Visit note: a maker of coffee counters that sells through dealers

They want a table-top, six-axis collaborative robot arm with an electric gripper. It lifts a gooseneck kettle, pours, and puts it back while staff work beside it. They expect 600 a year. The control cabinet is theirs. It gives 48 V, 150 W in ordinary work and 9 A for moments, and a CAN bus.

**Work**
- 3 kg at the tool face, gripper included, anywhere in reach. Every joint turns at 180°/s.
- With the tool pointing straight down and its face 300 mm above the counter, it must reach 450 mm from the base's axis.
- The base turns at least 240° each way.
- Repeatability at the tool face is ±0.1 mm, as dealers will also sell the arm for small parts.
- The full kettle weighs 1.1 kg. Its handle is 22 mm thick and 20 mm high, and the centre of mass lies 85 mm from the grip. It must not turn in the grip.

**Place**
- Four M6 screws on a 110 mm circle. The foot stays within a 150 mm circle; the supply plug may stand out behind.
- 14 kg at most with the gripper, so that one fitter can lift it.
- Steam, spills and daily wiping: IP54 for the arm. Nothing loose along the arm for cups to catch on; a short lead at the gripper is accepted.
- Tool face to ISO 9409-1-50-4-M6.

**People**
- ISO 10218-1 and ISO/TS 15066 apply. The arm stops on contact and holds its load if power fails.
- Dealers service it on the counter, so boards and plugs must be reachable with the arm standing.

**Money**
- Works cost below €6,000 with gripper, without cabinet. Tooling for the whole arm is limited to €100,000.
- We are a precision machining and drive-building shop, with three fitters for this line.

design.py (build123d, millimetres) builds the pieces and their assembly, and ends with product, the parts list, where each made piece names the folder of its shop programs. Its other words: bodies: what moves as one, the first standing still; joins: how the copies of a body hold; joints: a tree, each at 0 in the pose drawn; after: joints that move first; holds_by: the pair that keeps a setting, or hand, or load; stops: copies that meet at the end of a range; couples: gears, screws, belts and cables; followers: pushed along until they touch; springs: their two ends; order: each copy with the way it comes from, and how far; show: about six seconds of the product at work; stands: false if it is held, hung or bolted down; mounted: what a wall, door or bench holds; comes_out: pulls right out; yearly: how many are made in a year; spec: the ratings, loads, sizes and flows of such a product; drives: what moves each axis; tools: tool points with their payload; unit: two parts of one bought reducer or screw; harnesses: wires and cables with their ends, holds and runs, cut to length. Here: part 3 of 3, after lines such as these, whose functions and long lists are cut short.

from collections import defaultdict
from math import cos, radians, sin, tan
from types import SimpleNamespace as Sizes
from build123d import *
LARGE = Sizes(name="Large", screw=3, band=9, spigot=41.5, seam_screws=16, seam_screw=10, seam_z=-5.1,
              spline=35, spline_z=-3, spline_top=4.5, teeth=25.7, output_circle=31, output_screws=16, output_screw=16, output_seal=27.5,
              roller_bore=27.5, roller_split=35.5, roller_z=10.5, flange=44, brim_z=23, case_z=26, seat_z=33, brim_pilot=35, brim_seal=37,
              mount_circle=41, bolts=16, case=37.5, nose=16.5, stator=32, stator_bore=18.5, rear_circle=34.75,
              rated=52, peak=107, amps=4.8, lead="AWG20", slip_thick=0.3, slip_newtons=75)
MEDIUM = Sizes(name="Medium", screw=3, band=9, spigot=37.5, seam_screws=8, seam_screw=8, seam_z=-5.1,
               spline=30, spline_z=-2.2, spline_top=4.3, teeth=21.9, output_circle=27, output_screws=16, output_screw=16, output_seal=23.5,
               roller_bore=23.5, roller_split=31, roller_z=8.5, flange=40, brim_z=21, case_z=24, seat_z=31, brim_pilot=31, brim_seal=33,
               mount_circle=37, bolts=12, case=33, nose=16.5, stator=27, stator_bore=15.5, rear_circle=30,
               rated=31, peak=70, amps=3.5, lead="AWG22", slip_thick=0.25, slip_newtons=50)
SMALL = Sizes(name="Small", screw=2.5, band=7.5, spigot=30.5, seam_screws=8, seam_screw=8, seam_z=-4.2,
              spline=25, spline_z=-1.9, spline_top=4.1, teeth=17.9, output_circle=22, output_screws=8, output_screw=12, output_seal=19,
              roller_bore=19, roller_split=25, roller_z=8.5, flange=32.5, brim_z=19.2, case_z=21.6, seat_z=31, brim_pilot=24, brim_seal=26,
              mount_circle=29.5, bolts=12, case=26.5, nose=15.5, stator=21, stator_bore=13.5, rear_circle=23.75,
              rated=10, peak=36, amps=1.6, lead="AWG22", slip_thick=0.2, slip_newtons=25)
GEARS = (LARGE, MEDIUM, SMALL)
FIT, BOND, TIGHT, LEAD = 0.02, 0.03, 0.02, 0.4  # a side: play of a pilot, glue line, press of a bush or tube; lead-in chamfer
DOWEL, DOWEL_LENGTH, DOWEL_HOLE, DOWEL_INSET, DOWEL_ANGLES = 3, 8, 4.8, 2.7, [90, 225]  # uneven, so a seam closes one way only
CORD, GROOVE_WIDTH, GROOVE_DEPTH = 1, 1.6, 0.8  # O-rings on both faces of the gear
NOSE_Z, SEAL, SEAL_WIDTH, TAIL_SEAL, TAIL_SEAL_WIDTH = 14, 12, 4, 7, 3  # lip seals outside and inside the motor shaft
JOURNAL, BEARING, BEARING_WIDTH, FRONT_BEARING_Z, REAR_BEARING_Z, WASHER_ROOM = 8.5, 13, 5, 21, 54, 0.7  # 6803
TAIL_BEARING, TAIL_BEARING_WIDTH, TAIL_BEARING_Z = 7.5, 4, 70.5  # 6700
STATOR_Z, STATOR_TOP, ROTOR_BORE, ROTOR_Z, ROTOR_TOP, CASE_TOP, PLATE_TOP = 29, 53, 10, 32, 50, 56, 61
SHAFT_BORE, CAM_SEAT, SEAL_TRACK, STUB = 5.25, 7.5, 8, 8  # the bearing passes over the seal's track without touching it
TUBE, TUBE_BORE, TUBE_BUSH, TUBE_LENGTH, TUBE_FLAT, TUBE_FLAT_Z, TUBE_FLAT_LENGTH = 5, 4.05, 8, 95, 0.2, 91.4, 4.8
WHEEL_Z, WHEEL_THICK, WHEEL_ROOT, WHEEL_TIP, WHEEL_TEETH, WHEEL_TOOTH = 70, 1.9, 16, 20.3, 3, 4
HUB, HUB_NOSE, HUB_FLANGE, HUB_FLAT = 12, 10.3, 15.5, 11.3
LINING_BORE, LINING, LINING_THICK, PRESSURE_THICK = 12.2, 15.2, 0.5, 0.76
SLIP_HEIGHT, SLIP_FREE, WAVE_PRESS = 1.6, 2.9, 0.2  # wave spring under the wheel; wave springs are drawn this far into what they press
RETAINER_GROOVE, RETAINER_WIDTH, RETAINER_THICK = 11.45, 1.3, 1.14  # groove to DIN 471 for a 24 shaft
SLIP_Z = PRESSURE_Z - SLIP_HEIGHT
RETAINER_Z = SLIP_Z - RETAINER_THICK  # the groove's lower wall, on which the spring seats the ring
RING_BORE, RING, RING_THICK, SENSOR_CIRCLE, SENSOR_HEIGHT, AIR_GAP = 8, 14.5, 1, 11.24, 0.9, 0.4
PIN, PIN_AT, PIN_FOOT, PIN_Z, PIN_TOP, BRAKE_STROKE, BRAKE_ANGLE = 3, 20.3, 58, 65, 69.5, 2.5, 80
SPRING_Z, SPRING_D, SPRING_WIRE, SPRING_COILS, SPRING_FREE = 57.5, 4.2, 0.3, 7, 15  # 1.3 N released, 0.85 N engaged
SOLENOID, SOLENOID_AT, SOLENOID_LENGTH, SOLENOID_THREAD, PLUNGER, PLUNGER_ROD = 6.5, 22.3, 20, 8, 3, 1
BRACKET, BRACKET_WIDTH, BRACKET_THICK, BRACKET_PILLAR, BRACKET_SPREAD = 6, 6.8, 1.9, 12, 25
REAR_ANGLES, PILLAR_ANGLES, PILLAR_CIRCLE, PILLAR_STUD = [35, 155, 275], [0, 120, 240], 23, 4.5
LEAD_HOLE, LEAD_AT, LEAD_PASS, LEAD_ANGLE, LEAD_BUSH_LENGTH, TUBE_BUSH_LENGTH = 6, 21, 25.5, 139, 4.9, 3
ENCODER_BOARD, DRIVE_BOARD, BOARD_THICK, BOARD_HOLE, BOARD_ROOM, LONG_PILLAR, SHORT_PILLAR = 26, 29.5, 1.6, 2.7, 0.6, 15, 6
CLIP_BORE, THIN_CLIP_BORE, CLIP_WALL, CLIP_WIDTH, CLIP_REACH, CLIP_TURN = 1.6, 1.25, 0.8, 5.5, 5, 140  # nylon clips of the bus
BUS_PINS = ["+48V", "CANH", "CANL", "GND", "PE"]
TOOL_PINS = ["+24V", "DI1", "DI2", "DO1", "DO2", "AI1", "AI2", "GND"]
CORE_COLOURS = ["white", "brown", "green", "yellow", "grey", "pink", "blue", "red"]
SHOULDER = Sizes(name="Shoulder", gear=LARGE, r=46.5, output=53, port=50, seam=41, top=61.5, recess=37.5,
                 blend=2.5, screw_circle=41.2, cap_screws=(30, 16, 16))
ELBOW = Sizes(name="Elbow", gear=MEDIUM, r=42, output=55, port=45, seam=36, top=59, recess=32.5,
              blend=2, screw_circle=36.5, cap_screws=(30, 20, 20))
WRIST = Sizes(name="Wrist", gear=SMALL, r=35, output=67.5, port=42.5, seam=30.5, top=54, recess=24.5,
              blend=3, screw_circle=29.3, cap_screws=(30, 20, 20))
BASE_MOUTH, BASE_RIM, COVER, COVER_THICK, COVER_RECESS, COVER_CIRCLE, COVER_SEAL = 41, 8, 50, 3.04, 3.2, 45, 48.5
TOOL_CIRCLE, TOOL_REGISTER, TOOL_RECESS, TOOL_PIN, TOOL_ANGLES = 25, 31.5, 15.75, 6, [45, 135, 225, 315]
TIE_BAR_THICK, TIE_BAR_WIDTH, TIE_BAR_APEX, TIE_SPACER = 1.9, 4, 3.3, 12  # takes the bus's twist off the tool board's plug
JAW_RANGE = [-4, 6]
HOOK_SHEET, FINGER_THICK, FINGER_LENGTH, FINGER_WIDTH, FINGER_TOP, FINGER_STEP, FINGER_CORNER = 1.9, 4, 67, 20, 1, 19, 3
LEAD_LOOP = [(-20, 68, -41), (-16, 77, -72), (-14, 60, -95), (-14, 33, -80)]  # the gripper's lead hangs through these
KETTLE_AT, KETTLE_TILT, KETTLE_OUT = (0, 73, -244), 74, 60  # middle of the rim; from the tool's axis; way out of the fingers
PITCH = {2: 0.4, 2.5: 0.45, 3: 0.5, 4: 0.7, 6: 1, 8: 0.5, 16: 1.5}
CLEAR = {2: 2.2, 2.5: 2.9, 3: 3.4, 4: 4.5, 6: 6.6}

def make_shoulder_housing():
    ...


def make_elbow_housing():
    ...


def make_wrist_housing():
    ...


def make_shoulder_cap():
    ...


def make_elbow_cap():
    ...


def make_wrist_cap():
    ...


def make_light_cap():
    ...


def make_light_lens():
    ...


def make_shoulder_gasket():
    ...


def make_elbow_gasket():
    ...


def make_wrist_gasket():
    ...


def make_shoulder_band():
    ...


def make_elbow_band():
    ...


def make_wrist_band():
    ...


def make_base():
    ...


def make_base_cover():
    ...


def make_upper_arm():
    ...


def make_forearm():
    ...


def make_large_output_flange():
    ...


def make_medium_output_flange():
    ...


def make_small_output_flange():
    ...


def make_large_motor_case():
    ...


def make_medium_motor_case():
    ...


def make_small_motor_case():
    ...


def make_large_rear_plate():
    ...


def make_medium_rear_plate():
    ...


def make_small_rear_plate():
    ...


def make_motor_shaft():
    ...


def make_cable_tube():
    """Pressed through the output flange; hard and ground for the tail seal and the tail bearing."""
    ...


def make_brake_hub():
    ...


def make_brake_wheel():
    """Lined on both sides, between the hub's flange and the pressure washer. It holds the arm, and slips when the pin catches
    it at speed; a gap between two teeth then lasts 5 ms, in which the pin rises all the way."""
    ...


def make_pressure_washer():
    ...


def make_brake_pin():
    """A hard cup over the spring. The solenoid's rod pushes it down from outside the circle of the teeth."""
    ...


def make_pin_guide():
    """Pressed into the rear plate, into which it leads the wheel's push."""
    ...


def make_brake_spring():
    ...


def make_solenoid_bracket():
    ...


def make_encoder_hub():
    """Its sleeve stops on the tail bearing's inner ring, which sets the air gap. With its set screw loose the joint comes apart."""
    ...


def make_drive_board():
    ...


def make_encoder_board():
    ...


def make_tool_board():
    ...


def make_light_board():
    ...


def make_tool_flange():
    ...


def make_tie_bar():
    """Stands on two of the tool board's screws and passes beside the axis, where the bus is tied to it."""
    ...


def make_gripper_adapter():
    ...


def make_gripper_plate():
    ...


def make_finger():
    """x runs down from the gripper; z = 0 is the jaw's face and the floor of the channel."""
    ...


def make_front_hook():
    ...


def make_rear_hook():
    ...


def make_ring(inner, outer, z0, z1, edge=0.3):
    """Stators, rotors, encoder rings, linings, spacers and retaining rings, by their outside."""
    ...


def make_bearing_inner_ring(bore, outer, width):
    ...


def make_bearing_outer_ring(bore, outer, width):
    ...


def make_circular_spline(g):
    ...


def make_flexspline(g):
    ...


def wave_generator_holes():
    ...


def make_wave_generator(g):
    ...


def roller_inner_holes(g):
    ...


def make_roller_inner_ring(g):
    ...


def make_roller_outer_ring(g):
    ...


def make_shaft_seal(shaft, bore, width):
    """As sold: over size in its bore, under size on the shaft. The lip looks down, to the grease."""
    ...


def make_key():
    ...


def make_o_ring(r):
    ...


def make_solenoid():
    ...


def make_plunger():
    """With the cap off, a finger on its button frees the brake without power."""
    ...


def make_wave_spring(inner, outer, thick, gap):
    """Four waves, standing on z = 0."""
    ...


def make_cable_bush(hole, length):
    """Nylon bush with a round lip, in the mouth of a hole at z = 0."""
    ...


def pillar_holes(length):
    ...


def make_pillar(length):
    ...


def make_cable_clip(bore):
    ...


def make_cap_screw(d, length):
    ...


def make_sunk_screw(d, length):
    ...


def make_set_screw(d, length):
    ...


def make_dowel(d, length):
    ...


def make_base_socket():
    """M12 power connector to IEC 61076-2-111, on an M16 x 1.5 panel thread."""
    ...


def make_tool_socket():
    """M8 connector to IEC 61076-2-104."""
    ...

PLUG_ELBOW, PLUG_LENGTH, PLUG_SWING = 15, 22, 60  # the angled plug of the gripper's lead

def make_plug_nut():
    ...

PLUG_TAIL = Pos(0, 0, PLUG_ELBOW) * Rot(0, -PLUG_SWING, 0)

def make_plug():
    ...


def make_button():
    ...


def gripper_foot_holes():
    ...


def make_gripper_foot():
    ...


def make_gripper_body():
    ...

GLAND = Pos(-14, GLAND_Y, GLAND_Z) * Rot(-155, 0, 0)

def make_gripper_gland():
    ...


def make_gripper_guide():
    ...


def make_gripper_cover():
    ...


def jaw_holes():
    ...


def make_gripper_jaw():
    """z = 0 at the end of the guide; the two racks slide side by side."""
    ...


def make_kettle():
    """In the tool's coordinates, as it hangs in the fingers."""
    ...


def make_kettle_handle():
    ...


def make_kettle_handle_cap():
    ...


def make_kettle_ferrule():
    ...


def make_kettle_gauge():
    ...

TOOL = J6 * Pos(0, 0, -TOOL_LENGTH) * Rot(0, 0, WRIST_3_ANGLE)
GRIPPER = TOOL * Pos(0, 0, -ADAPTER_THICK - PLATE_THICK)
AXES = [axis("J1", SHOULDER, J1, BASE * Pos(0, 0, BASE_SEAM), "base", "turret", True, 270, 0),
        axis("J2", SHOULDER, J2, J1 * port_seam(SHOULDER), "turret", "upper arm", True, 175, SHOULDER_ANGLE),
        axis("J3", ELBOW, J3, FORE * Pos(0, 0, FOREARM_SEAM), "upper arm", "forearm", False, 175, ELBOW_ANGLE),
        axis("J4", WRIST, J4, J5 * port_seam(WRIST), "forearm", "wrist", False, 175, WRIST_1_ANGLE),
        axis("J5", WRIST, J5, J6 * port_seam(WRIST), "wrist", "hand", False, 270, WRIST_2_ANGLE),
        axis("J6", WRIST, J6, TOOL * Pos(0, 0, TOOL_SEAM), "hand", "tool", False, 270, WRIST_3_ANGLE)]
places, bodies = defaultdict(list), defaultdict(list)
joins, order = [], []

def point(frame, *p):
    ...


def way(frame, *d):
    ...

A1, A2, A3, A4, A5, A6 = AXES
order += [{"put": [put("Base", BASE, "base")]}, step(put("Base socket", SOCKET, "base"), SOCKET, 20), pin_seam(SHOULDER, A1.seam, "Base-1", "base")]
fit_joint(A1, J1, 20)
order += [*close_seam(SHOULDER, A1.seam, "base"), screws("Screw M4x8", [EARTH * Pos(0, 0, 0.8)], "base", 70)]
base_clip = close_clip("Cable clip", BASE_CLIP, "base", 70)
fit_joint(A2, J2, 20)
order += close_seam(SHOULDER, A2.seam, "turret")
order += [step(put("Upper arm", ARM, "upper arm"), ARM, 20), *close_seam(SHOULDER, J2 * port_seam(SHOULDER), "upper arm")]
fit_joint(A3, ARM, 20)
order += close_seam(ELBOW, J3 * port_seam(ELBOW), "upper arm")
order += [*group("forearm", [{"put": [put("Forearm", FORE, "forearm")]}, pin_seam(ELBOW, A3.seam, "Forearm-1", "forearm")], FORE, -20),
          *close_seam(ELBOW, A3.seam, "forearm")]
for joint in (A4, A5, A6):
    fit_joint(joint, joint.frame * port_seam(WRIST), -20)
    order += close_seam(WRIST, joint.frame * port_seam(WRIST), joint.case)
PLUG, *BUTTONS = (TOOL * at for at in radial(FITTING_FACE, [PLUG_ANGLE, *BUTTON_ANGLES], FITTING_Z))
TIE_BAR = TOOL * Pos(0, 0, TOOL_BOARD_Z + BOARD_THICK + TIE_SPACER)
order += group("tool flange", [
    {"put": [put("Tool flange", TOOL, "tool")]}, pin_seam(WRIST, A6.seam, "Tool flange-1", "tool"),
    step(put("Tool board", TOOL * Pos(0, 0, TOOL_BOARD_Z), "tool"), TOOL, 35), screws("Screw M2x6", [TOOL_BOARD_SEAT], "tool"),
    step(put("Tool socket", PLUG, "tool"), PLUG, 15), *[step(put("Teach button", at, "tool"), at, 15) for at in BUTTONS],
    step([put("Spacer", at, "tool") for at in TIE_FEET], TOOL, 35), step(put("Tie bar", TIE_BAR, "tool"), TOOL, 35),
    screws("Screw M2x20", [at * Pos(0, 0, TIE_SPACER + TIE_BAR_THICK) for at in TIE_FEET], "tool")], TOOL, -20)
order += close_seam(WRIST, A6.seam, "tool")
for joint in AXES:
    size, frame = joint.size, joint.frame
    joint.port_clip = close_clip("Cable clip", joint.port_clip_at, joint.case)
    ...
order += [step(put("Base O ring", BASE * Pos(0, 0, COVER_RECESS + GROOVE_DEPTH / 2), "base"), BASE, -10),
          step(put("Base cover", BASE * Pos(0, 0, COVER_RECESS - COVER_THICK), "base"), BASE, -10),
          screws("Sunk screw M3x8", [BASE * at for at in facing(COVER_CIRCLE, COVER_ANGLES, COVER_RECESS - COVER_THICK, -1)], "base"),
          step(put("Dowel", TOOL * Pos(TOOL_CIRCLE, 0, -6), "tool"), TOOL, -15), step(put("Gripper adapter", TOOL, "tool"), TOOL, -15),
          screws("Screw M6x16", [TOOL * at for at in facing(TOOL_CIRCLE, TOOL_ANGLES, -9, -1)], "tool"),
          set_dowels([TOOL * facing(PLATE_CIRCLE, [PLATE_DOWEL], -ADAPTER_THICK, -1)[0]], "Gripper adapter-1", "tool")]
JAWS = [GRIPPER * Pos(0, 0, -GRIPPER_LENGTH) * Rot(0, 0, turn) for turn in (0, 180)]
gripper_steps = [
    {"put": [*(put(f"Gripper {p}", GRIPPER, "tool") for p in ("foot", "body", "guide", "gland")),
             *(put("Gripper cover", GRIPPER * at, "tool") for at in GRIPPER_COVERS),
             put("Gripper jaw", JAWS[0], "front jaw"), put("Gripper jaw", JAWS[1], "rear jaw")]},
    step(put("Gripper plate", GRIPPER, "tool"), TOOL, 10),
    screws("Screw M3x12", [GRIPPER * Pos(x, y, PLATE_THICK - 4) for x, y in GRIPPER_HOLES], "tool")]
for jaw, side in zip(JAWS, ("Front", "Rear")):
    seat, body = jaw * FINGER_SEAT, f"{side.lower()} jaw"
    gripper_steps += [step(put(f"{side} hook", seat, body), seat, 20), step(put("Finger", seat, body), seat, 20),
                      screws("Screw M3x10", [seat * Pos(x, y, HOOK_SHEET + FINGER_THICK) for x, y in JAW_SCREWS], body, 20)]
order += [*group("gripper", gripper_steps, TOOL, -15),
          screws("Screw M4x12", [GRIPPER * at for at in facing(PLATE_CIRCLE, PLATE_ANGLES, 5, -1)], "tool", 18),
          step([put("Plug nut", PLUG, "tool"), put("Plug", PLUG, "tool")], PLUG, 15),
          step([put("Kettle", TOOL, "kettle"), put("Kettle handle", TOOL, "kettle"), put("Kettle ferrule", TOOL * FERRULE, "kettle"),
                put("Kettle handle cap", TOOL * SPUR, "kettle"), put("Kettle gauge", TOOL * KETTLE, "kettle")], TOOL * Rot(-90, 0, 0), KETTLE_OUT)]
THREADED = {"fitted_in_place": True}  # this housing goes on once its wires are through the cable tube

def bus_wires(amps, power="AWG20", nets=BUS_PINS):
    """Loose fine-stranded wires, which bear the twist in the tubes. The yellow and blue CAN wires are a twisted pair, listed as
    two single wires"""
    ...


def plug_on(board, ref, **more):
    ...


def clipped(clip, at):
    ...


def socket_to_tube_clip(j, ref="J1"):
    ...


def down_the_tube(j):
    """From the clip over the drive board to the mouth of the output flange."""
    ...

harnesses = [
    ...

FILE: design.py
    {"name": "Bus J6 to tool", "after": "@J6",
     "ends": {"a": plug_on(A6.drive, "J7", **THREADED, after="@tool flange"), "b": plug_on("Tool board-1", "J1")},
     "holds": {"tube clip": clipped(A6.tube_clip, A6.tube_clip_at),
               "tie": {"tie": "Tie bar-1", "at": point(TIE_BAR, 0, 0, TIE_BAR_THICK / 2), "along": way(TOOL, 0, 0, 1), "after": "Tie bar-1"}},
     "runs": [["a", 40, *socket_to_tube_clip(A6, "J7"), "tube clip"], ["tube clip", 140, *down_the_tube(A6), "tie", 5, "b"]],
     "wires": bus_wires(0.4, "AWG24", ["FUSED>+48V", *BUS_PINS[1:]])},
    {"name": "Status light", "after": A6.drive, "ends": {"a": plug_on(A6.drive, "J6"), "b": plug_on("Light board-1", "J1")},
     "runs": [["a", 100, point(A6.at, 2, 10, 104), point(A6.at, 8, 20, 110), point(A6.at, -8, 23, 112), point(A6.at, -22, 8, 113), "b"]],
     "wires": [["+12V", "a.1", "b.1", "AWG30 PTFE red", 0.02], ["LIGHT", "a.2", "b.2", "AWG30 PTFE black", 0.02]]},
    *[{"name": name, "after": on,
       "ends": {"a": {"on": on, "by": "lead", "at": point(at, 0, 0, -depth), "out": way(at, 0, 0, -1), "pitch": 0.8, "row": way(at, 0, 1, 0)},
                "b": plug_on("Tool board-1", ref, fitted_in_place=True)},
       "runs": [["a", 15, "b"]], "wires": [[net, f"a.{k}", f"b.{k}", f"AWG30 PTFE {colour}", amps] for k, (net, colour) in enumerate(nets, 1)]}
      for name, on, at, depth, ref, amps, nets in (
          ("Tool socket", "Tool socket-1", PLUG, 4.5, "J2", 0.5, zip(TOOL_PINS, CORE_COLOURS)),
          ("Free button", "Teach button-1", BUTTONS[0], 5, "J3", 0.01, [("KEY1", "white"), ("GND", "black")]),
          ("Point button", "Teach button-2", BUTTONS[1], 5, "J4", 0.01, [("KEY2", "yellow"), ("GND", "black")]))],
    {"name": "Gripper lead", "after": "Plug-1",
     "ends": {"a": {"on": "Tool socket-1", "drawn": "Plug-1", "by": "M8 8", "at": point(PLUG * PLUG_TAIL, 0, 0, PLUG_LENGTH),
                    "out": way(PLUG * PLUG_TAIL, 0, 0, 1)},
              "b": {"on": "Gripper gland-1", "by": "lead", "at": point(GRIPPER * GLAND, 0, 0, 10), "out": way(GRIPPER * GLAND, 0, 0, 1)}},
     "runs": [["a", 150, *(point(TOOL, *p) for p in LEAD_LOOP), "b"]],
     "cables": [{"kind": "8x0.08 robot cable", "d": 3.8, "from": "a", "to": "b",
                 "cores": [[net, str(k), str(k), colour, 0.5 if k in (1, 8) else 0.02] for k, (net, colour) in enumerate(zip(TOOL_PINS, CORE_COLOURS), 1)]}]},
]


# ================================================================ parts list
def made(name, material, finish, **more):
    return {name: {"folder": name.lower().replace(" ", "_"), "material": material, "finish": finish, **more}}


def bought(name, sold_as, material, finish, grams, **more):
    return {name: {"bought": sold_as, "material": material, "finish": finish, "grams": grams, **more}}


def inside_threads(holes):
    return [{"male": False, "d": h.tap, "pitch": PITCH[h.tap], "from": point(at, 0, 0, 0), "to": point(at, 0, 0, -h.tap_depth)}
            for h in holes for at in h.places]


def stud(d, length):
    return [{"male": True, "d": d, "pitch": PITCH[d], "from": [0, 0, 0], "to": [0, 0, -length]}]


RED, SILVER, BRIGHT = "#8e1b2d paint", "#b9bcc4 paint", "aluminium"
CAST, BAR, HARD_BAR = "aluminium A356", "aluminium 6061-T6", "aluminium 7075-T6"
GRIPPER_NAME = "electric parallel gripper with servo motor 24 V 0.5 A and power-off holding brake, rack and pinion, stroke 20 mm, 80 N"
SOLENOID_NAME = "tubular push solenoid 13 x 20 with hand button, 72 ohm, 48 V to pull in, 1 W to hold"
TAIL_BEARING_NAME, KETTLE_NAME = "shielded ball bearing 6700, 10 x 15 x 4", "gooseneck kettle 0.6 l"
PLUG_NAME = "angled M8 plug, 8 poles, moulded on the gripper's lead"
COUPLING = {"d": 8, "pitch": 1, "from": [0, 0, 2.5], "to": [0, 0, 8]}  # M8 x 1 of IEC 61076-2-104
pieces = {}
for entry in [
    made("Base", CAST, SILVER), made("Base cover", "aluminium 5052-H32", BRIGHT), made("Upper arm", BAR, SILVER), made("Forearm", CAST, SILVER),
    *[made(f"{s.name} {piece}", material, finish) for s in (SHOULDER, ELBOW, WRIST) for piece, material, finish in (
        ("housing", CAST, RED), ("cap", "PC-ABS", SILVER), ("gasket", "foam", "#a9adb5 plastic"), ("band", "silicone", "#a9adb5 plastic"))],
    made("Light cap", "PC-ABS", SILVER), made("Light lens", "PC", "clear"),
    *[made(f"{g.name} {piece}", material, BRIGHT) for g in GEARS for piece, material in (
        ("output flange", HARD_BAR), ("motor case", BAR), ("rear plate", BAR))],
    *[made(piece, BAR, BRIGHT) for piece in ("Encoder hub", "Tool flange", "Gripper adapter", "Gripper plate", "Finger")],
    made("Brake hub", HARD_BAR, BRIGHT), made("Pin guide", "phosphor bronze", "bronze"), made("Tie bar", "aluminium 5052-H32", BRIGHT),
    *[made(piece, "stainless steel 420", "stainless steel") for piece in ("Motor shaft", "Cable tube", "Brake wheel", "Brake pin")],
    *[made(piece, "stainless steel 304", "stainless steel")
      for piece in ("Pressure washer", "Brake spring", "Solenoid bracket", "Front hook", "Rear hook")],
    *[made(f"{kind} board", "FR4", "green plastic") for kind in ("Drive", "Encoder", "Tool", "Light")],
    bought("Solenoid", SOLENOID_NAME, "steel", "zinc steel", 14, threads=stud(SOLENOID_THREAD, BRACKET_THICK)),
    bought("Plunger", SOLENOID_NAME, "steel", "steel", 3),
    *[bought(f"{name} encoder ring", "magnetic nonius encoder ring 16 x 29 x 1, two tracks, 32 and 31 pole pairs", "ferrite", "black plastic", 2.5)
      for name in ("Motor", "Output")],
    *[bought(f"Tail bearing {ring} ring", TAIL_BEARING_NAME, "steel", "steel", grams) for ring, grams in (("inner", 0.8), ("outer", 1.2))],
    {f"Motor bearing {ring} ring": {"bought": "BEARING 6803"} for ring in ("inner", "outer")},
    *[bought(f"{name} seal", f"radial shaft seal {2 * shaft} x {2 * bore} x {width}", "rubber NBR", "black rubber", grams)
      for name, shaft, bore, width, grams in (("Shaft", SEAL_TRACK, SEAL, SEAL_WIDTH, 2), ("Tail", TUBE, TAIL_SEAL, TAIL_SEAL_WIDTH, 0.5))],
    bought("Wave washer", f"wave spring washer for a {2 * BEARING} bearing bore, 20 N", "spring steel", "steel", 0.2, flexible=True),
    bought("Key", "parallel key DIN 6885 A 2 x 2 x 6", "steel", "steel", 0.2),
    bought("Brake lining", "friction lining 24.4 x 30.4 x 0.5, dry, friction 0.3 to 0.45", "bakelite", "brown plastic", 0.2),
    *[bought(f"{name} pillar", f"hexagon spacer M2.5 x {length}, male and female", "brass", "brass", grams,
             threads=stud(2.5, PILLAR_STUD) + inside_threads(pillar_holes(length)))
      for name, length, grams in (("Long", LONG_PILLAR, 1.7), ("Bracket", BRACKET_PILLAR, 1.3), ("Short", SHORT_PILLAR, 0.7))],
    bought("Retaining ring", f"spiral retaining ring for a 24 shaft, {RETAINER_THICK} thick", "spring steel", "steel", 1.5),
    bought("Spacer", f"round spacer 4 x 2.2 x {TIE_SPACER}", "steel", "zinc steel", 0.8),
    *[bought(f"{name} bush", f"open cable bush for a {hole:g} mm hole", "nylon", "black plastic", 0.1)
      for name, hole in (("Lead", LEAD_HOLE), ("Tube", TUBE_BUSH))],
    *[bought(name, f"P-clip for a {2 * bore:g} mm cable, hole for M2.5", "nylon", "black plastic", 0.1)
      for name, bore in (("Cable clip", CLIP_BORE), ("Thin cable clip", THIN_CLIP_BORE))],
    bought("Base socket", "M12 power panel connector, 6 poles, 63 V 8 A, with sealing ring", "brass", "nickel", 24, threads=stud(16, 7)),
    bought("Tool socket", "M8 panel socket, 8 poles, 30 V 1.5 A, with leads and sealing ring", "brass", "nickel", 5,
           threads=[*stud(8, 4.5), {"male": True, **COUPLING}]),
    bought("Teach button", "sealed push button 8 mm, 24 V 50 mA, with leads", "stainless steel", "blackened steel", 3, threads=stud(8, 5)),
    bought("Plug", PLUG_NAME, "TPU", "black plastic", 3), bought("Plug nut", PLUG_NAME, "brass", "nickel", 2, threads=[{"male": False, **COUPLING}]),
    bought("Gripper foot", GRIPPER_NAME, "aluminium", "#66666e paint", 85, threads=inside_threads(gripper_foot_holes())),
    bought("Gripper body", GRIPPER_NAME, "aluminium", "#3b3a3a paint", 215), bought("Gripper guide", GRIPPER_NAME, "aluminium", BRIGHT, 40),
    bought("Gripper gland", GRIPPER_NAME, "brass", "nickel", 3), bought("Gripper cover", GRIPPER_NAME, "aluminium", "#3b3a3a paint", 1),
    bought("Gripper jaw", GRIPPER_NAME, "steel", "steel", 58, threads=inside_threads(jaw_holes())),
    bought("Kettle", KETTLE_NAME, "stainless steel", "#1d1f24 paint", 380, prop=True),
    bought("Kettle handle", KETTLE_NAME, "bakelite", "black plastic", 50, prop=True),
    bought("Kettle ferrule", KETTLE_NAME, "stainless steel", "chrome", 10, prop=True),
    bought("Kettle handle cap", KETTLE_NAME, "stainless steel", "chrome", 3, prop=True),
    bought("Kettle gauge", KETTLE_NAME, "stainless steel", "chrome", 25, prop=True),
    {"Dowel": {"bought": "ISO2338 6x12"}, "Joint dowel": {"bought": f"ISO2338 {DOWEL}x{DOWEL_LENGTH}"}, "Set screw": {"bought": "ISO4026 M3x5"},
     "Encoder screw": {"bought": "ISO4026 M2.5x3"}, "Base O ring": {"bought": f"ORING {2 * COVER_SEAL - CORD:g}x{CORD}"}},
    {name: {"bought": "ISO4762 " + name.split()[-1], "finish": "stainless steel" if name == "Screw M3x10" else "blackened steel"}
     for name in places if name.startswith("Screw")},
    {name: {"bought": "ISO10642 " + name.split()[-1]} for name in places if name.startswith("Sunk screw")},
]:
    pieces.update(entry)
for g, gear_size, torque, grams in ((LARGE, 20, "0.8 N m, 2.2 peak, 250 W", (90, 76, 95, 195, 185, 265, 95)),
                                    (MEDIUM, 17, "0.58 N m, 1.6 peak, 180 W", (62, 66, 62, 130, 180, 190, 52)),
                                    (SMALL, 14, "0.22 N m, 0.7 peak, 70 W", (42, 42, 42, 88, 104, 115, 29))):
    gear = f"high-torque strain wave reducer, hat type, size {gear_size}, 200 and 202 teeth, aligned and sealed on its crossed rollers"
    motor = f"frameless brushless motor {2 * g.stator} x 24, 48 V, {torque}"
    for entry in [
        bought("circular spline", gear, "ductile iron", "blackened steel", grams[0]), bought("flexspline", gear, "steel", "steel", grams[1]),
        bought("wave generator", gear, "steel", "steel", grams[2], threads=inside_threads(wave_generator_holes())),
        bought("roller inner ring", gear, "steel", "steel", grams[3], threads=inside_threads(roller_inner_holes(g))),
        bought("roller outer ring", gear, "steel", "steel", grams[4]),
        bought("stator", motor, "steel", "copper", grams[5]), bought("rotor", motor, "steel", "nickel", grams[6]),
        bought("slip spring", f"wave spring 24.4 x 30.4 x {g.slip_thick}, {SLIP_FREE} high, {g.slip_newtons} N at {SLIP_HEIGHT}", "spring steel",
               "steel", 2 * g.slip_thick, flexible=True),
        {"brim O ring": {"bought": f"ORING {2 * g.brim_seal - CORD:g}x{CORD}"}, "output O ring": {"bought": f"ORING {2 * g.output_seal - CORD:g}x{CORD}"}},
    ]:
        pieces.update({f"{g.name} {name}": piece for name, piece in entry.items()})


def copies(name, piece):
    return [at * piece for at in places[name]]


if __name__ == "__main__":
    assembly = Compound(children=[
        *copies("Base", make_base()),  # Base
        *copies("Base socket", make_base_socket()),  # Base socket
        *copies("Cable clip", make_cable_clip(CLIP_BORE)),  # Cable clip
        *copies("Thin cable clip", make_cable_clip(THIN_CLIP_BORE)),  # Thin cable clip
        *copies("Shoulder housing", make_shoulder_housing()),  # Shoulder housing
        *copies("Large output flange", make_large_output_flange()),  # Large output flange
        *copies("Large motor case", make_large_motor_case()),  # Large motor case
        *copies("Large rear plate", make_large_rear_plate()),  # Large rear plate

        *copies("Large stator", make_ring(LARGE.stator_bore, LARGE.stator - BOND, STATOR_Z, STATOR_TOP)),  # Large stator
        *copies("Large rotor", make_ring(ROTOR_BORE, LARGE.stator_bore - 0.5, ROTOR_Z, ROTOR_TOP)),  # Large rotor
        *copies("Large wave generator", make_wave_generator(LARGE)),  # Large wave generator
        *copies("Large flexspline", make_flexspline(LARGE)),  # Large flexspline
        *copies("Large circular spline", make_circular_spline(LARGE)),  # Large circular spline
        *copies("Large roller inner ring", make_roller_inner_ring(LARGE)),  # Large roller inner ring
        *copies("Large roller outer ring", make_roller_outer_ring(LARGE)),  # Large roller outer ring
        *copies("Large slip spring", make_wave_spring(LINING_BORE, LINING, LARGE.slip_thick, SLIP_HEIGHT)),  # Large slip spring
        *copies("Large brim O ring", make_o_ring(LARGE.brim_seal)),  # Large brim O ring
        *copies("Large output O ring", make_o_ring(LARGE.output_seal)),  # Large output O ring
        *copies("Medium output flange", make_medium_output_flange()),  # Medium output flange
        *copies("Medium motor case", make_medium_motor_case()),  # Medium motor case
        *copies("Medium rear plate", make_medium_rear_plate()),  # Medium rear plate
        *copies("Medium stator", make_ring(MEDIUM.stator_bore, MEDIUM.stator - BOND, STATOR_Z, STATOR_TOP)),  # Medium stator
        *copies("Medium rotor", make_ring(ROTOR_BORE, MEDIUM.stator_bore - 0.5, ROTOR_Z, ROTOR_TOP)),  # Medium rotor
        *copies("Medium wave generator", make_wave_generator(MEDIUM)),  # Medium wave generator
        *copies("Medium flexspline", make_flexspline(MEDIUM)),  # Medium flexspline
        *copies("Medium circular spline", make_circular_spline(MEDIUM)),  # Medium circular spline
        *copies("Medium roller inner ring", make_roller_inner_ring(MEDIUM)),  # Medium roller inner ring
        *copies("Medium roller outer ring", make_roller_outer_ring(MEDIUM)),  # Medium roller outer ring
        *copies("Medium slip spring", make_wave_spring(LINING_BORE, LINING, MEDIUM.slip_thick, SLIP_HEIGHT)),  # Medium slip spring
        *copies("Medium brim O ring", make_o_ring(MEDIUM.brim_seal)),  # Medium brim O ring
        *copies("Medium output O ring", make_o_ring(MEDIUM.output_seal)),  # Medium output O ring
        *copies("Small output flange", make_small_output_flange()),  # Small output flange
        *copies("Small motor case", make_small_motor_case()),  # Small motor case
        *copies("Small rear plate", make_small_rear_plate()),  # Small rear plate
        *copies("Small stator", make_ring(SMALL.stator_bore, SMALL.stator - BOND, STATOR_Z, STATOR_TOP)),  # Small stator
        *copies("Small rotor", make_ring(ROTOR_BORE, SMALL.stator_bore - 0.5, ROTOR_Z, ROTOR_TOP)),  # Small rotor
        *copies("Small wave generator", make_wave_generator(SMALL)),  # Small wave generator
        *copies("Small flexspline", make_flexspline(SMALL)),  # Small flexspline
        *copies("Small circular spline", make_circular_spline(SMALL)),  # Small circular spline
        *copies("Small roller inner ring", make_roller_inner_ring(SMALL)),  # Small roller inner ring
        *copies("Small roller outer ring", make_roller_outer_ring(SMALL)),  # Small roller outer ring
        *copies("Small slip spring", make_wave_spring(LINING_BORE, LINING, SMALL.slip_thick, SLIP_HEIGHT)),  # Small slip spring
        *copies("Small brim O ring", make_o_ring(SMALL.brim_seal)),  # Small brim O ring
        *copies("Small output O ring", make_o_ring(SMALL.output_seal)),  # Small output O ring
        *copies("Motor shaft", make_motor_shaft()),  # Motor shaft
        *copies("Key", make_key()),  # Key
        *copies("Shaft seal", make_shaft_seal(SEAL_TRACK, SEAL, SEAL_WIDTH)),  # Shaft seal
        *copies("Tail seal", make_shaft_seal(TUBE, TAIL_SEAL, TAIL_SEAL_WIDTH)),  # Tail seal
        *copies("Motor bearing inner ring", make_bearing_inner_ring(JOURNAL, BEARING, BEARING_WIDTH)),  # Motor bearing inner ring
        *copies("Motor bearing outer ring", make_bearing_outer_ring(JOURNAL, BEARING, BEARING_WIDTH)),  # Motor bearing outer ring
        *copies("Tail bearing inner ring", make_bearing_inner_ring(TUBE, TAIL_BEARING, TAIL_BEARING_WIDTH)),  # Tail bearing inner ring
        *copies("Tail bearing outer ring", make_bearing_outer_ring(TUBE, TAIL_BEARING, TAIL_BEARING_WIDTH)),  # Tail bearing outer ring
        *copies("Wave washer", make_wave_spring(BEARING - 2, BEARING - 0.3, 0.2, WASHER_ROOM)),  # Wave washer
        *copies("Brake lining", make_ring(LINING_BORE, LINING, 0, LINING_THICK, 0.05)),  # Brake lining
        *copies("Pressure washer", make_pressure_washer()),  # Pressure washer
        *copies("Solenoid bracket", make_solenoid_bracket()),  # Solenoid bracket
        *copies("Bracket pillar", make_pillar(BRACKET_PILLAR)),  # Bracket pillar
        *copies("Cable tube", make_cable_tube()),  # Cable tube
        *copies("Encoder hub", make_encoder_hub()),  # Encoder hub
        *copies("Output encoder ring", make_ring(RING_BORE, RING, 0, RING_THICK, 0.1)),  # Output encoder ring
        *copies("Brake hub", make_brake_hub()),  # Brake hub
        *copies("Motor encoder ring", make_ring(RING_BORE, RING, 0, RING_THICK, 0.1)),  # Motor encoder ring
        *copies("Brake wheel", make_brake_wheel()),  # Brake wheel
        *copies("Retaining ring", make_ring(RETAINER_GROOVE, HUB + 2.2, RETAINER_Z, SLIP_Z, 0.1)),  # Retaining ring
        *copies("Lead bush", make_cable_bush(LEAD_HOLE, LEAD_BUSH_LENGTH)),  # Lead bush
        *copies("Tube bush", make_cable_bush(TUBE_BUSH, TUBE_BUSH_LENGTH)),  # Tube bush
        *copies("Solenoid", make_solenoid()),  # Solenoid
        *copies("Plunger", make_plunger()),  # Plunger
        *copies("Brake pin", make_brake_pin()),  # Brake pin
        *copies("Brake spring", make_brake_spring()),  # Brake spring
        *copies("Long pillar", make_pillar(LONG_PILLAR)),  # Long pillar
        *copies("Short pillar", make_pillar(SHORT_PILLAR)),  # Short pillar
        *copies("Encoder board", make_encoder_board()),  # Encoder board
        *copies("Drive board", make_drive_board()),  # Drive board
        *copies("Spacer", make_ring(CLEAR[2] / 2, 2, 0, TIE_SPACER, 0.1)),  # Spacer
        *copies("Pin guide", make_pin_guide()),  # Pin guide
        *copies("Shoulder band", make_shoulder_band()),  # Shoulder band
        *copies("Upper arm", make_upper_arm()),  # Upper arm
        *copies("Elbow housing", make_elbow_housing()),  # Elbow housing
        *copies("Elbow band", make_elbow_band()),  # Elbow band
        *copies("Forearm", make_forearm()),  # Forearm
        *copies("Wrist housing", make_wrist_housing()),  # Wrist housing
        *copies("Wrist band", make_wrist_band()),  # Wrist band
        *copies("Tool flange", make_tool_flange()),  # Tool flange
        *copies("Tool board", make_tool_board()),  # Tool board
        *copies("Tie bar", make_tie_bar()),  # Tie bar
        *copies("Tool socket", make_tool_socket()),  # Tool socket
        *copies("Teach button", make_button()),  # Teach button
        *copies("Shoulder gasket", make_shoulder_gasket()),  # Shoulder gasket
        *copies("Shoulder cap", make_shoulder_cap()),  # Shoulder cap
        *copies("Elbow gasket", make_elbow_gasket()),  # Elbow gasket
        *copies("Elbow cap", make_elbow_cap()),  # Elbow cap
        *copies("Wrist gasket", make_wrist_gasket()),  # Wrist gasket
        *copies("Wrist cap", make_wrist_cap()),  # Wrist cap
        *copies("Light cap", make_light_cap()),  # Light cap
        *copies("Light lens", make_light_lens()),  # Light lens
        *copies("Light board", make_light_board()),  # Light board
        *copies("Base O ring", make_o_ring(COVER_SEAL)),  # Base O ring
        *copies("Base cover", make_base_cover()),  # Base cover
        *copies("Dowel", make_dowel(TOOL_PIN, 12)),  # Dowel
        *copies("Joint dowel", make_dowel(DOWEL, DOWEL_LENGTH)),  # Joint dowel
        *copies("Gripper adapter", make_gripper_adapter()),  # Gripper adapter
        *copies("Gripper foot", make_gripper_foot()),  # Gripper foot
        *copies("Gripper body", make_gripper_body()),  # Gripper body
        *copies("Gripper guide", make_gripper_guide()),  # Gripper guide
        *copies("Gripper cover", make_gripper_cover()),  # Gripper cover
        *copies("Gripper gland", make_gripper_gland()),  # Gripper gland
        *copies("Gripper jaw", make_gripper_jaw()),  # Gripper jaw
        *copies("Gripper plate", make_gripper_plate()),  # Gripper plate
        *copies("Front hook", make_front_hook()),  # Front hook
        *copies("Finger", make_finger()),  # Finger
        *copies("Rear hook", make_rear_hook()),  # Rear hook
        *copies("Plug nut", make_plug_nut()),  # Plug nut
        *copies("Plug", make_plug()),  # Plug
        *copies("Kettle", make_kettle()),  # Kettle
        *copies("Kettle handle", make_kettle_handle()),  # Kettle handle
        *copies("Kettle handle cap", make_kettle_handle_cap()),  # Kettle handle cap
        *copies("Kettle ferrule", make_kettle_ferrule()),  # Kettle ferrule
        *copies("Kettle gauge", make_kettle_gauge()),  # Kettle gauge
        *copies("Screw M4x8", make_cap_screw(4, 8)),  # Screw M4x8
        *copies("Screw M2.5x5", make_cap_screw(2.5, 5)),  # Screw M2.5x5
        *copies("Set screw", make_set_screw(3, 5)),  # Set screw
        *copies("Encoder screw", make_set_screw(2.5, 3)),  # Encoder screw
        *copies("Screw M2.5x10", make_cap_screw(2.5, 10)),  # Screw M2.5x10
        *copies("Screw M3x20", make_cap_screw(3, 20)),  # Screw M3x20
        *copies("Screw M3x30", make_cap_screw(3, 30)),  # Screw M3x30
        *copies("Screw M2.5x12", make_cap_screw(2.5, 12)),  # Screw M2.5x12
        *copies("Screw M3x16", make_cap_screw(3, 16)),  # Screw M3x16
        *copies("Sunk screw M3x10", make_sunk_screw(3, 10)),  # Sunk screw M3x10
        *copies("Sunk screw M3x8", make_sunk_screw(3, 8)),  # Sunk screw M3x8
        *copies("Screw M2.5x20", make_cap_screw(2.5, 20)),  # Screw M2.5x20
        *copies("Sunk screw M2.5x8", make_sunk_screw(2.5, 8)),  # Sunk screw M2.5x8
        *copies("Sunk screw M2.5x6", make_sunk_screw(2.5, 6)),  # Sunk screw M2.5x6
        *copies("Screw M2x6", make_cap_screw(2, 6)),  # Screw M2x6
        *copies("Screw M2x20", make_cap_screw(2, 20)),  # Screw M2x20
        *copies("Screw M2.5x30", make_cap_screw(2.5, 30)),  # Screw M2.5x30
        *copies("Screw M2.5x16", make_cap_screw(2.5, 16)),  # Screw M2.5x16
        *copies("Screw M6x16", make_cap_screw(6, 16)),  # Screw M6x16
        *copies("Screw M3x12", make_cap_screw(3, 12)),  # Screw M3x12
        *copies("Screw M3x10", make_cap_screw(3, 10)),  # Screw M3x10
        *copies("Screw M4x12", make_cap_screw(4, 12)),  # Screw M4x12
    ])

product = {
    "name": "Six-axis collaborative robot arm, 3 kg",
    "yearly": 600,
    "pieces": pieces,
    "bodies": bodies,
    "joins": joins,
    "joints": [
        # Ranges are the controller's, which also keeps a fully folded wrist off the shoulder
        *[{"name": j.name, "type": "hinge", "on": j.on, "moves": j.moves, "at": point(j.at, 0, 0, 14), "axis": way(j.at, 0, 0, 1),
           "range": j.range} for j in AXES],
        *[{"name": f"{j.name} rotor", "type": "hinge", "on": j.case, "moves": f"{j.name} rotor", "at": point(j.at, 0, 0, ROTOR_Z),
           "axis": way(j.at, 0, 0, 1)} for j in AXES],
        # A brake wheel goes round with its rotor. Its linings slip at 62 to 93 N m of the joint (elbow 41 to 62, wrist 21 to 31):
        # over what the load asks, and under the gear's peak
        *[{"name": f"{j.name} wheel", "type": "hinge", "on": f"{j.name} rotor", "moves": f"{j.name} wheel", "at": point(j.at, 0, 0, WHEEL_Z + 1),
           "axis": way(j.at, 0, 0, 1), "holds_by": j.clutch} for j in AXES],
        # Drawn released, as the arm is at work; without power the spring lifts plunger and pin, and the pin stands between the teeth
        *[{"name": f"{j.name} {name}", "type": "slide", "on": j.case, "moves": f"{j.name} {name}", "at": at, "axis": way(j.at, 0, 0, 1),
           "range": [0, BRAKE_STROKE]}
          for j in AXES for name, at in (("brake", point(j.solenoid_at, 0, 0, SOLENOID_LENGTH / 2)), ("pin", point(j.pin_at, 0, 0, PIN_Z)))],
        *[{"name": name, "type": "slide", "on": "tool", "moves": name, "at": point(at, 0, 0, 9), "axis": way(at, 1, 0, 0), "range": JAW_RANGE,
           "after": {"kettle": KETTLE_OUT}} for name, at in zip(("front jaw", "rear jaw"), JAWS)],
        # No joint of the robot: the kettle's handle lies in the fingers' channels while the gripper's motor squeezes it
        {"name": "kettle", "type": "slide", "on": "tool", "moves": "kettle", "at": point(JAWS[0], 0, 0, -FINGER_LENGTH / 2),
         "axis": way(TOOL, 0, 1, 0), "range": [0, KETTLE_OUT], "comes_out": True, "holds_by": ["Finger-1", "Kettle handle-1"]}],
    "stops": [*[{"joint": f"{j.name} brake", "at": end, "between": [j.plunger, j.solenoid]} for j in AXES for end in (0, BRAKE_STROKE)],
              *[{"joint": "front jaw", "at": end, "between": ["Gripper jaw-1", "Gripper guide-1"]} for end in JAW_RANGE]],
    "couples": [*[{"follows": f"{j.name} rotor", "drive": j.name, "ratio": j.ratio, "between": [j.cam, j.meshes], "unit": True} for j in AXES],
                {"follows": "rear jaw", "drive": "front jaw", "ratio": 1, "between": ["Gripper jaw-2", "Gripper jaw-1"], "unit": True}],
    "followers": [{"joint": f"{j.name} pin", "between": [j.pin, j.plunger], "toward": 1} for j in AXES],
    "springs": [{"copy": j.spring, "from": [j.case, point(j.pin_at, 0, 0, SPRING_Z)], "to": [f"{j.name} pin", point(j.pin_at, 0, 0, PIN_Z)]}
                for j in AXES],
    "drives": [*[{"joint": j.name, "by": [j.stator, j.rotor], "rated": j.gear.rated, "peak": j.gear.peak, "speed": 180, "brake": True} for j in AXES],
               # A warm solenoid pulls in with 2 N at full stroke on its 48 V pulse, and holds more than 1.5 N with its gap shut
               *[{"joint": f"{j.name} brake", "by": [j.solenoid, j.plunger], "rated": 1.5, "peak": 2, "speed": 100} for j in AXES],
               {"joint": "front jaw", "by": ["Gripper guide-1", "Gripper jaw-1"], "rated": 80, "peak": 80, "speed": 25, "brake": True}],
    "tools": [{"on": "Tool flange-1", "at": point(TOOL, 0, 0, 0), "payload_kg": 3}],
    "harnesses": harnesses,
    "order": order,
    "show": [{"move": {"J5": 45, "J6": 6}, "seconds": 0.8},
             {"move": {"J1": -110, "J2": -55, "J3": 60, "J4": 5}, "seconds": 1.5},
             {"move": {"J5": 0, "J6": -20}, "seconds": 0.8},
             {"move": {"J6": 30}, "seconds": 0.7},
             {"move": {"J5": 45, "J6": 6}, "seconds": 0.7},
             {"move": {"J1": 165, "J2": -30, "J3": -20, "J4": -50}, "seconds": 2.3},
             {"move": {"J1": 0, "J2": 0, "J3": 0, "J4": 0}, "seconds": 1.5},
             {"move": {"J5": 0, "J6": 0}, "seconds": 0.8}],
    "stands": False,
    "mounted": ["Base-1"],
    "spec": {"grams": 12200, "volts": 48, "watts": 150, "ip": 54, "mates": [["Tool flange-1", "PCD 50"], ["Base-1", "PCD 110"]]},
}
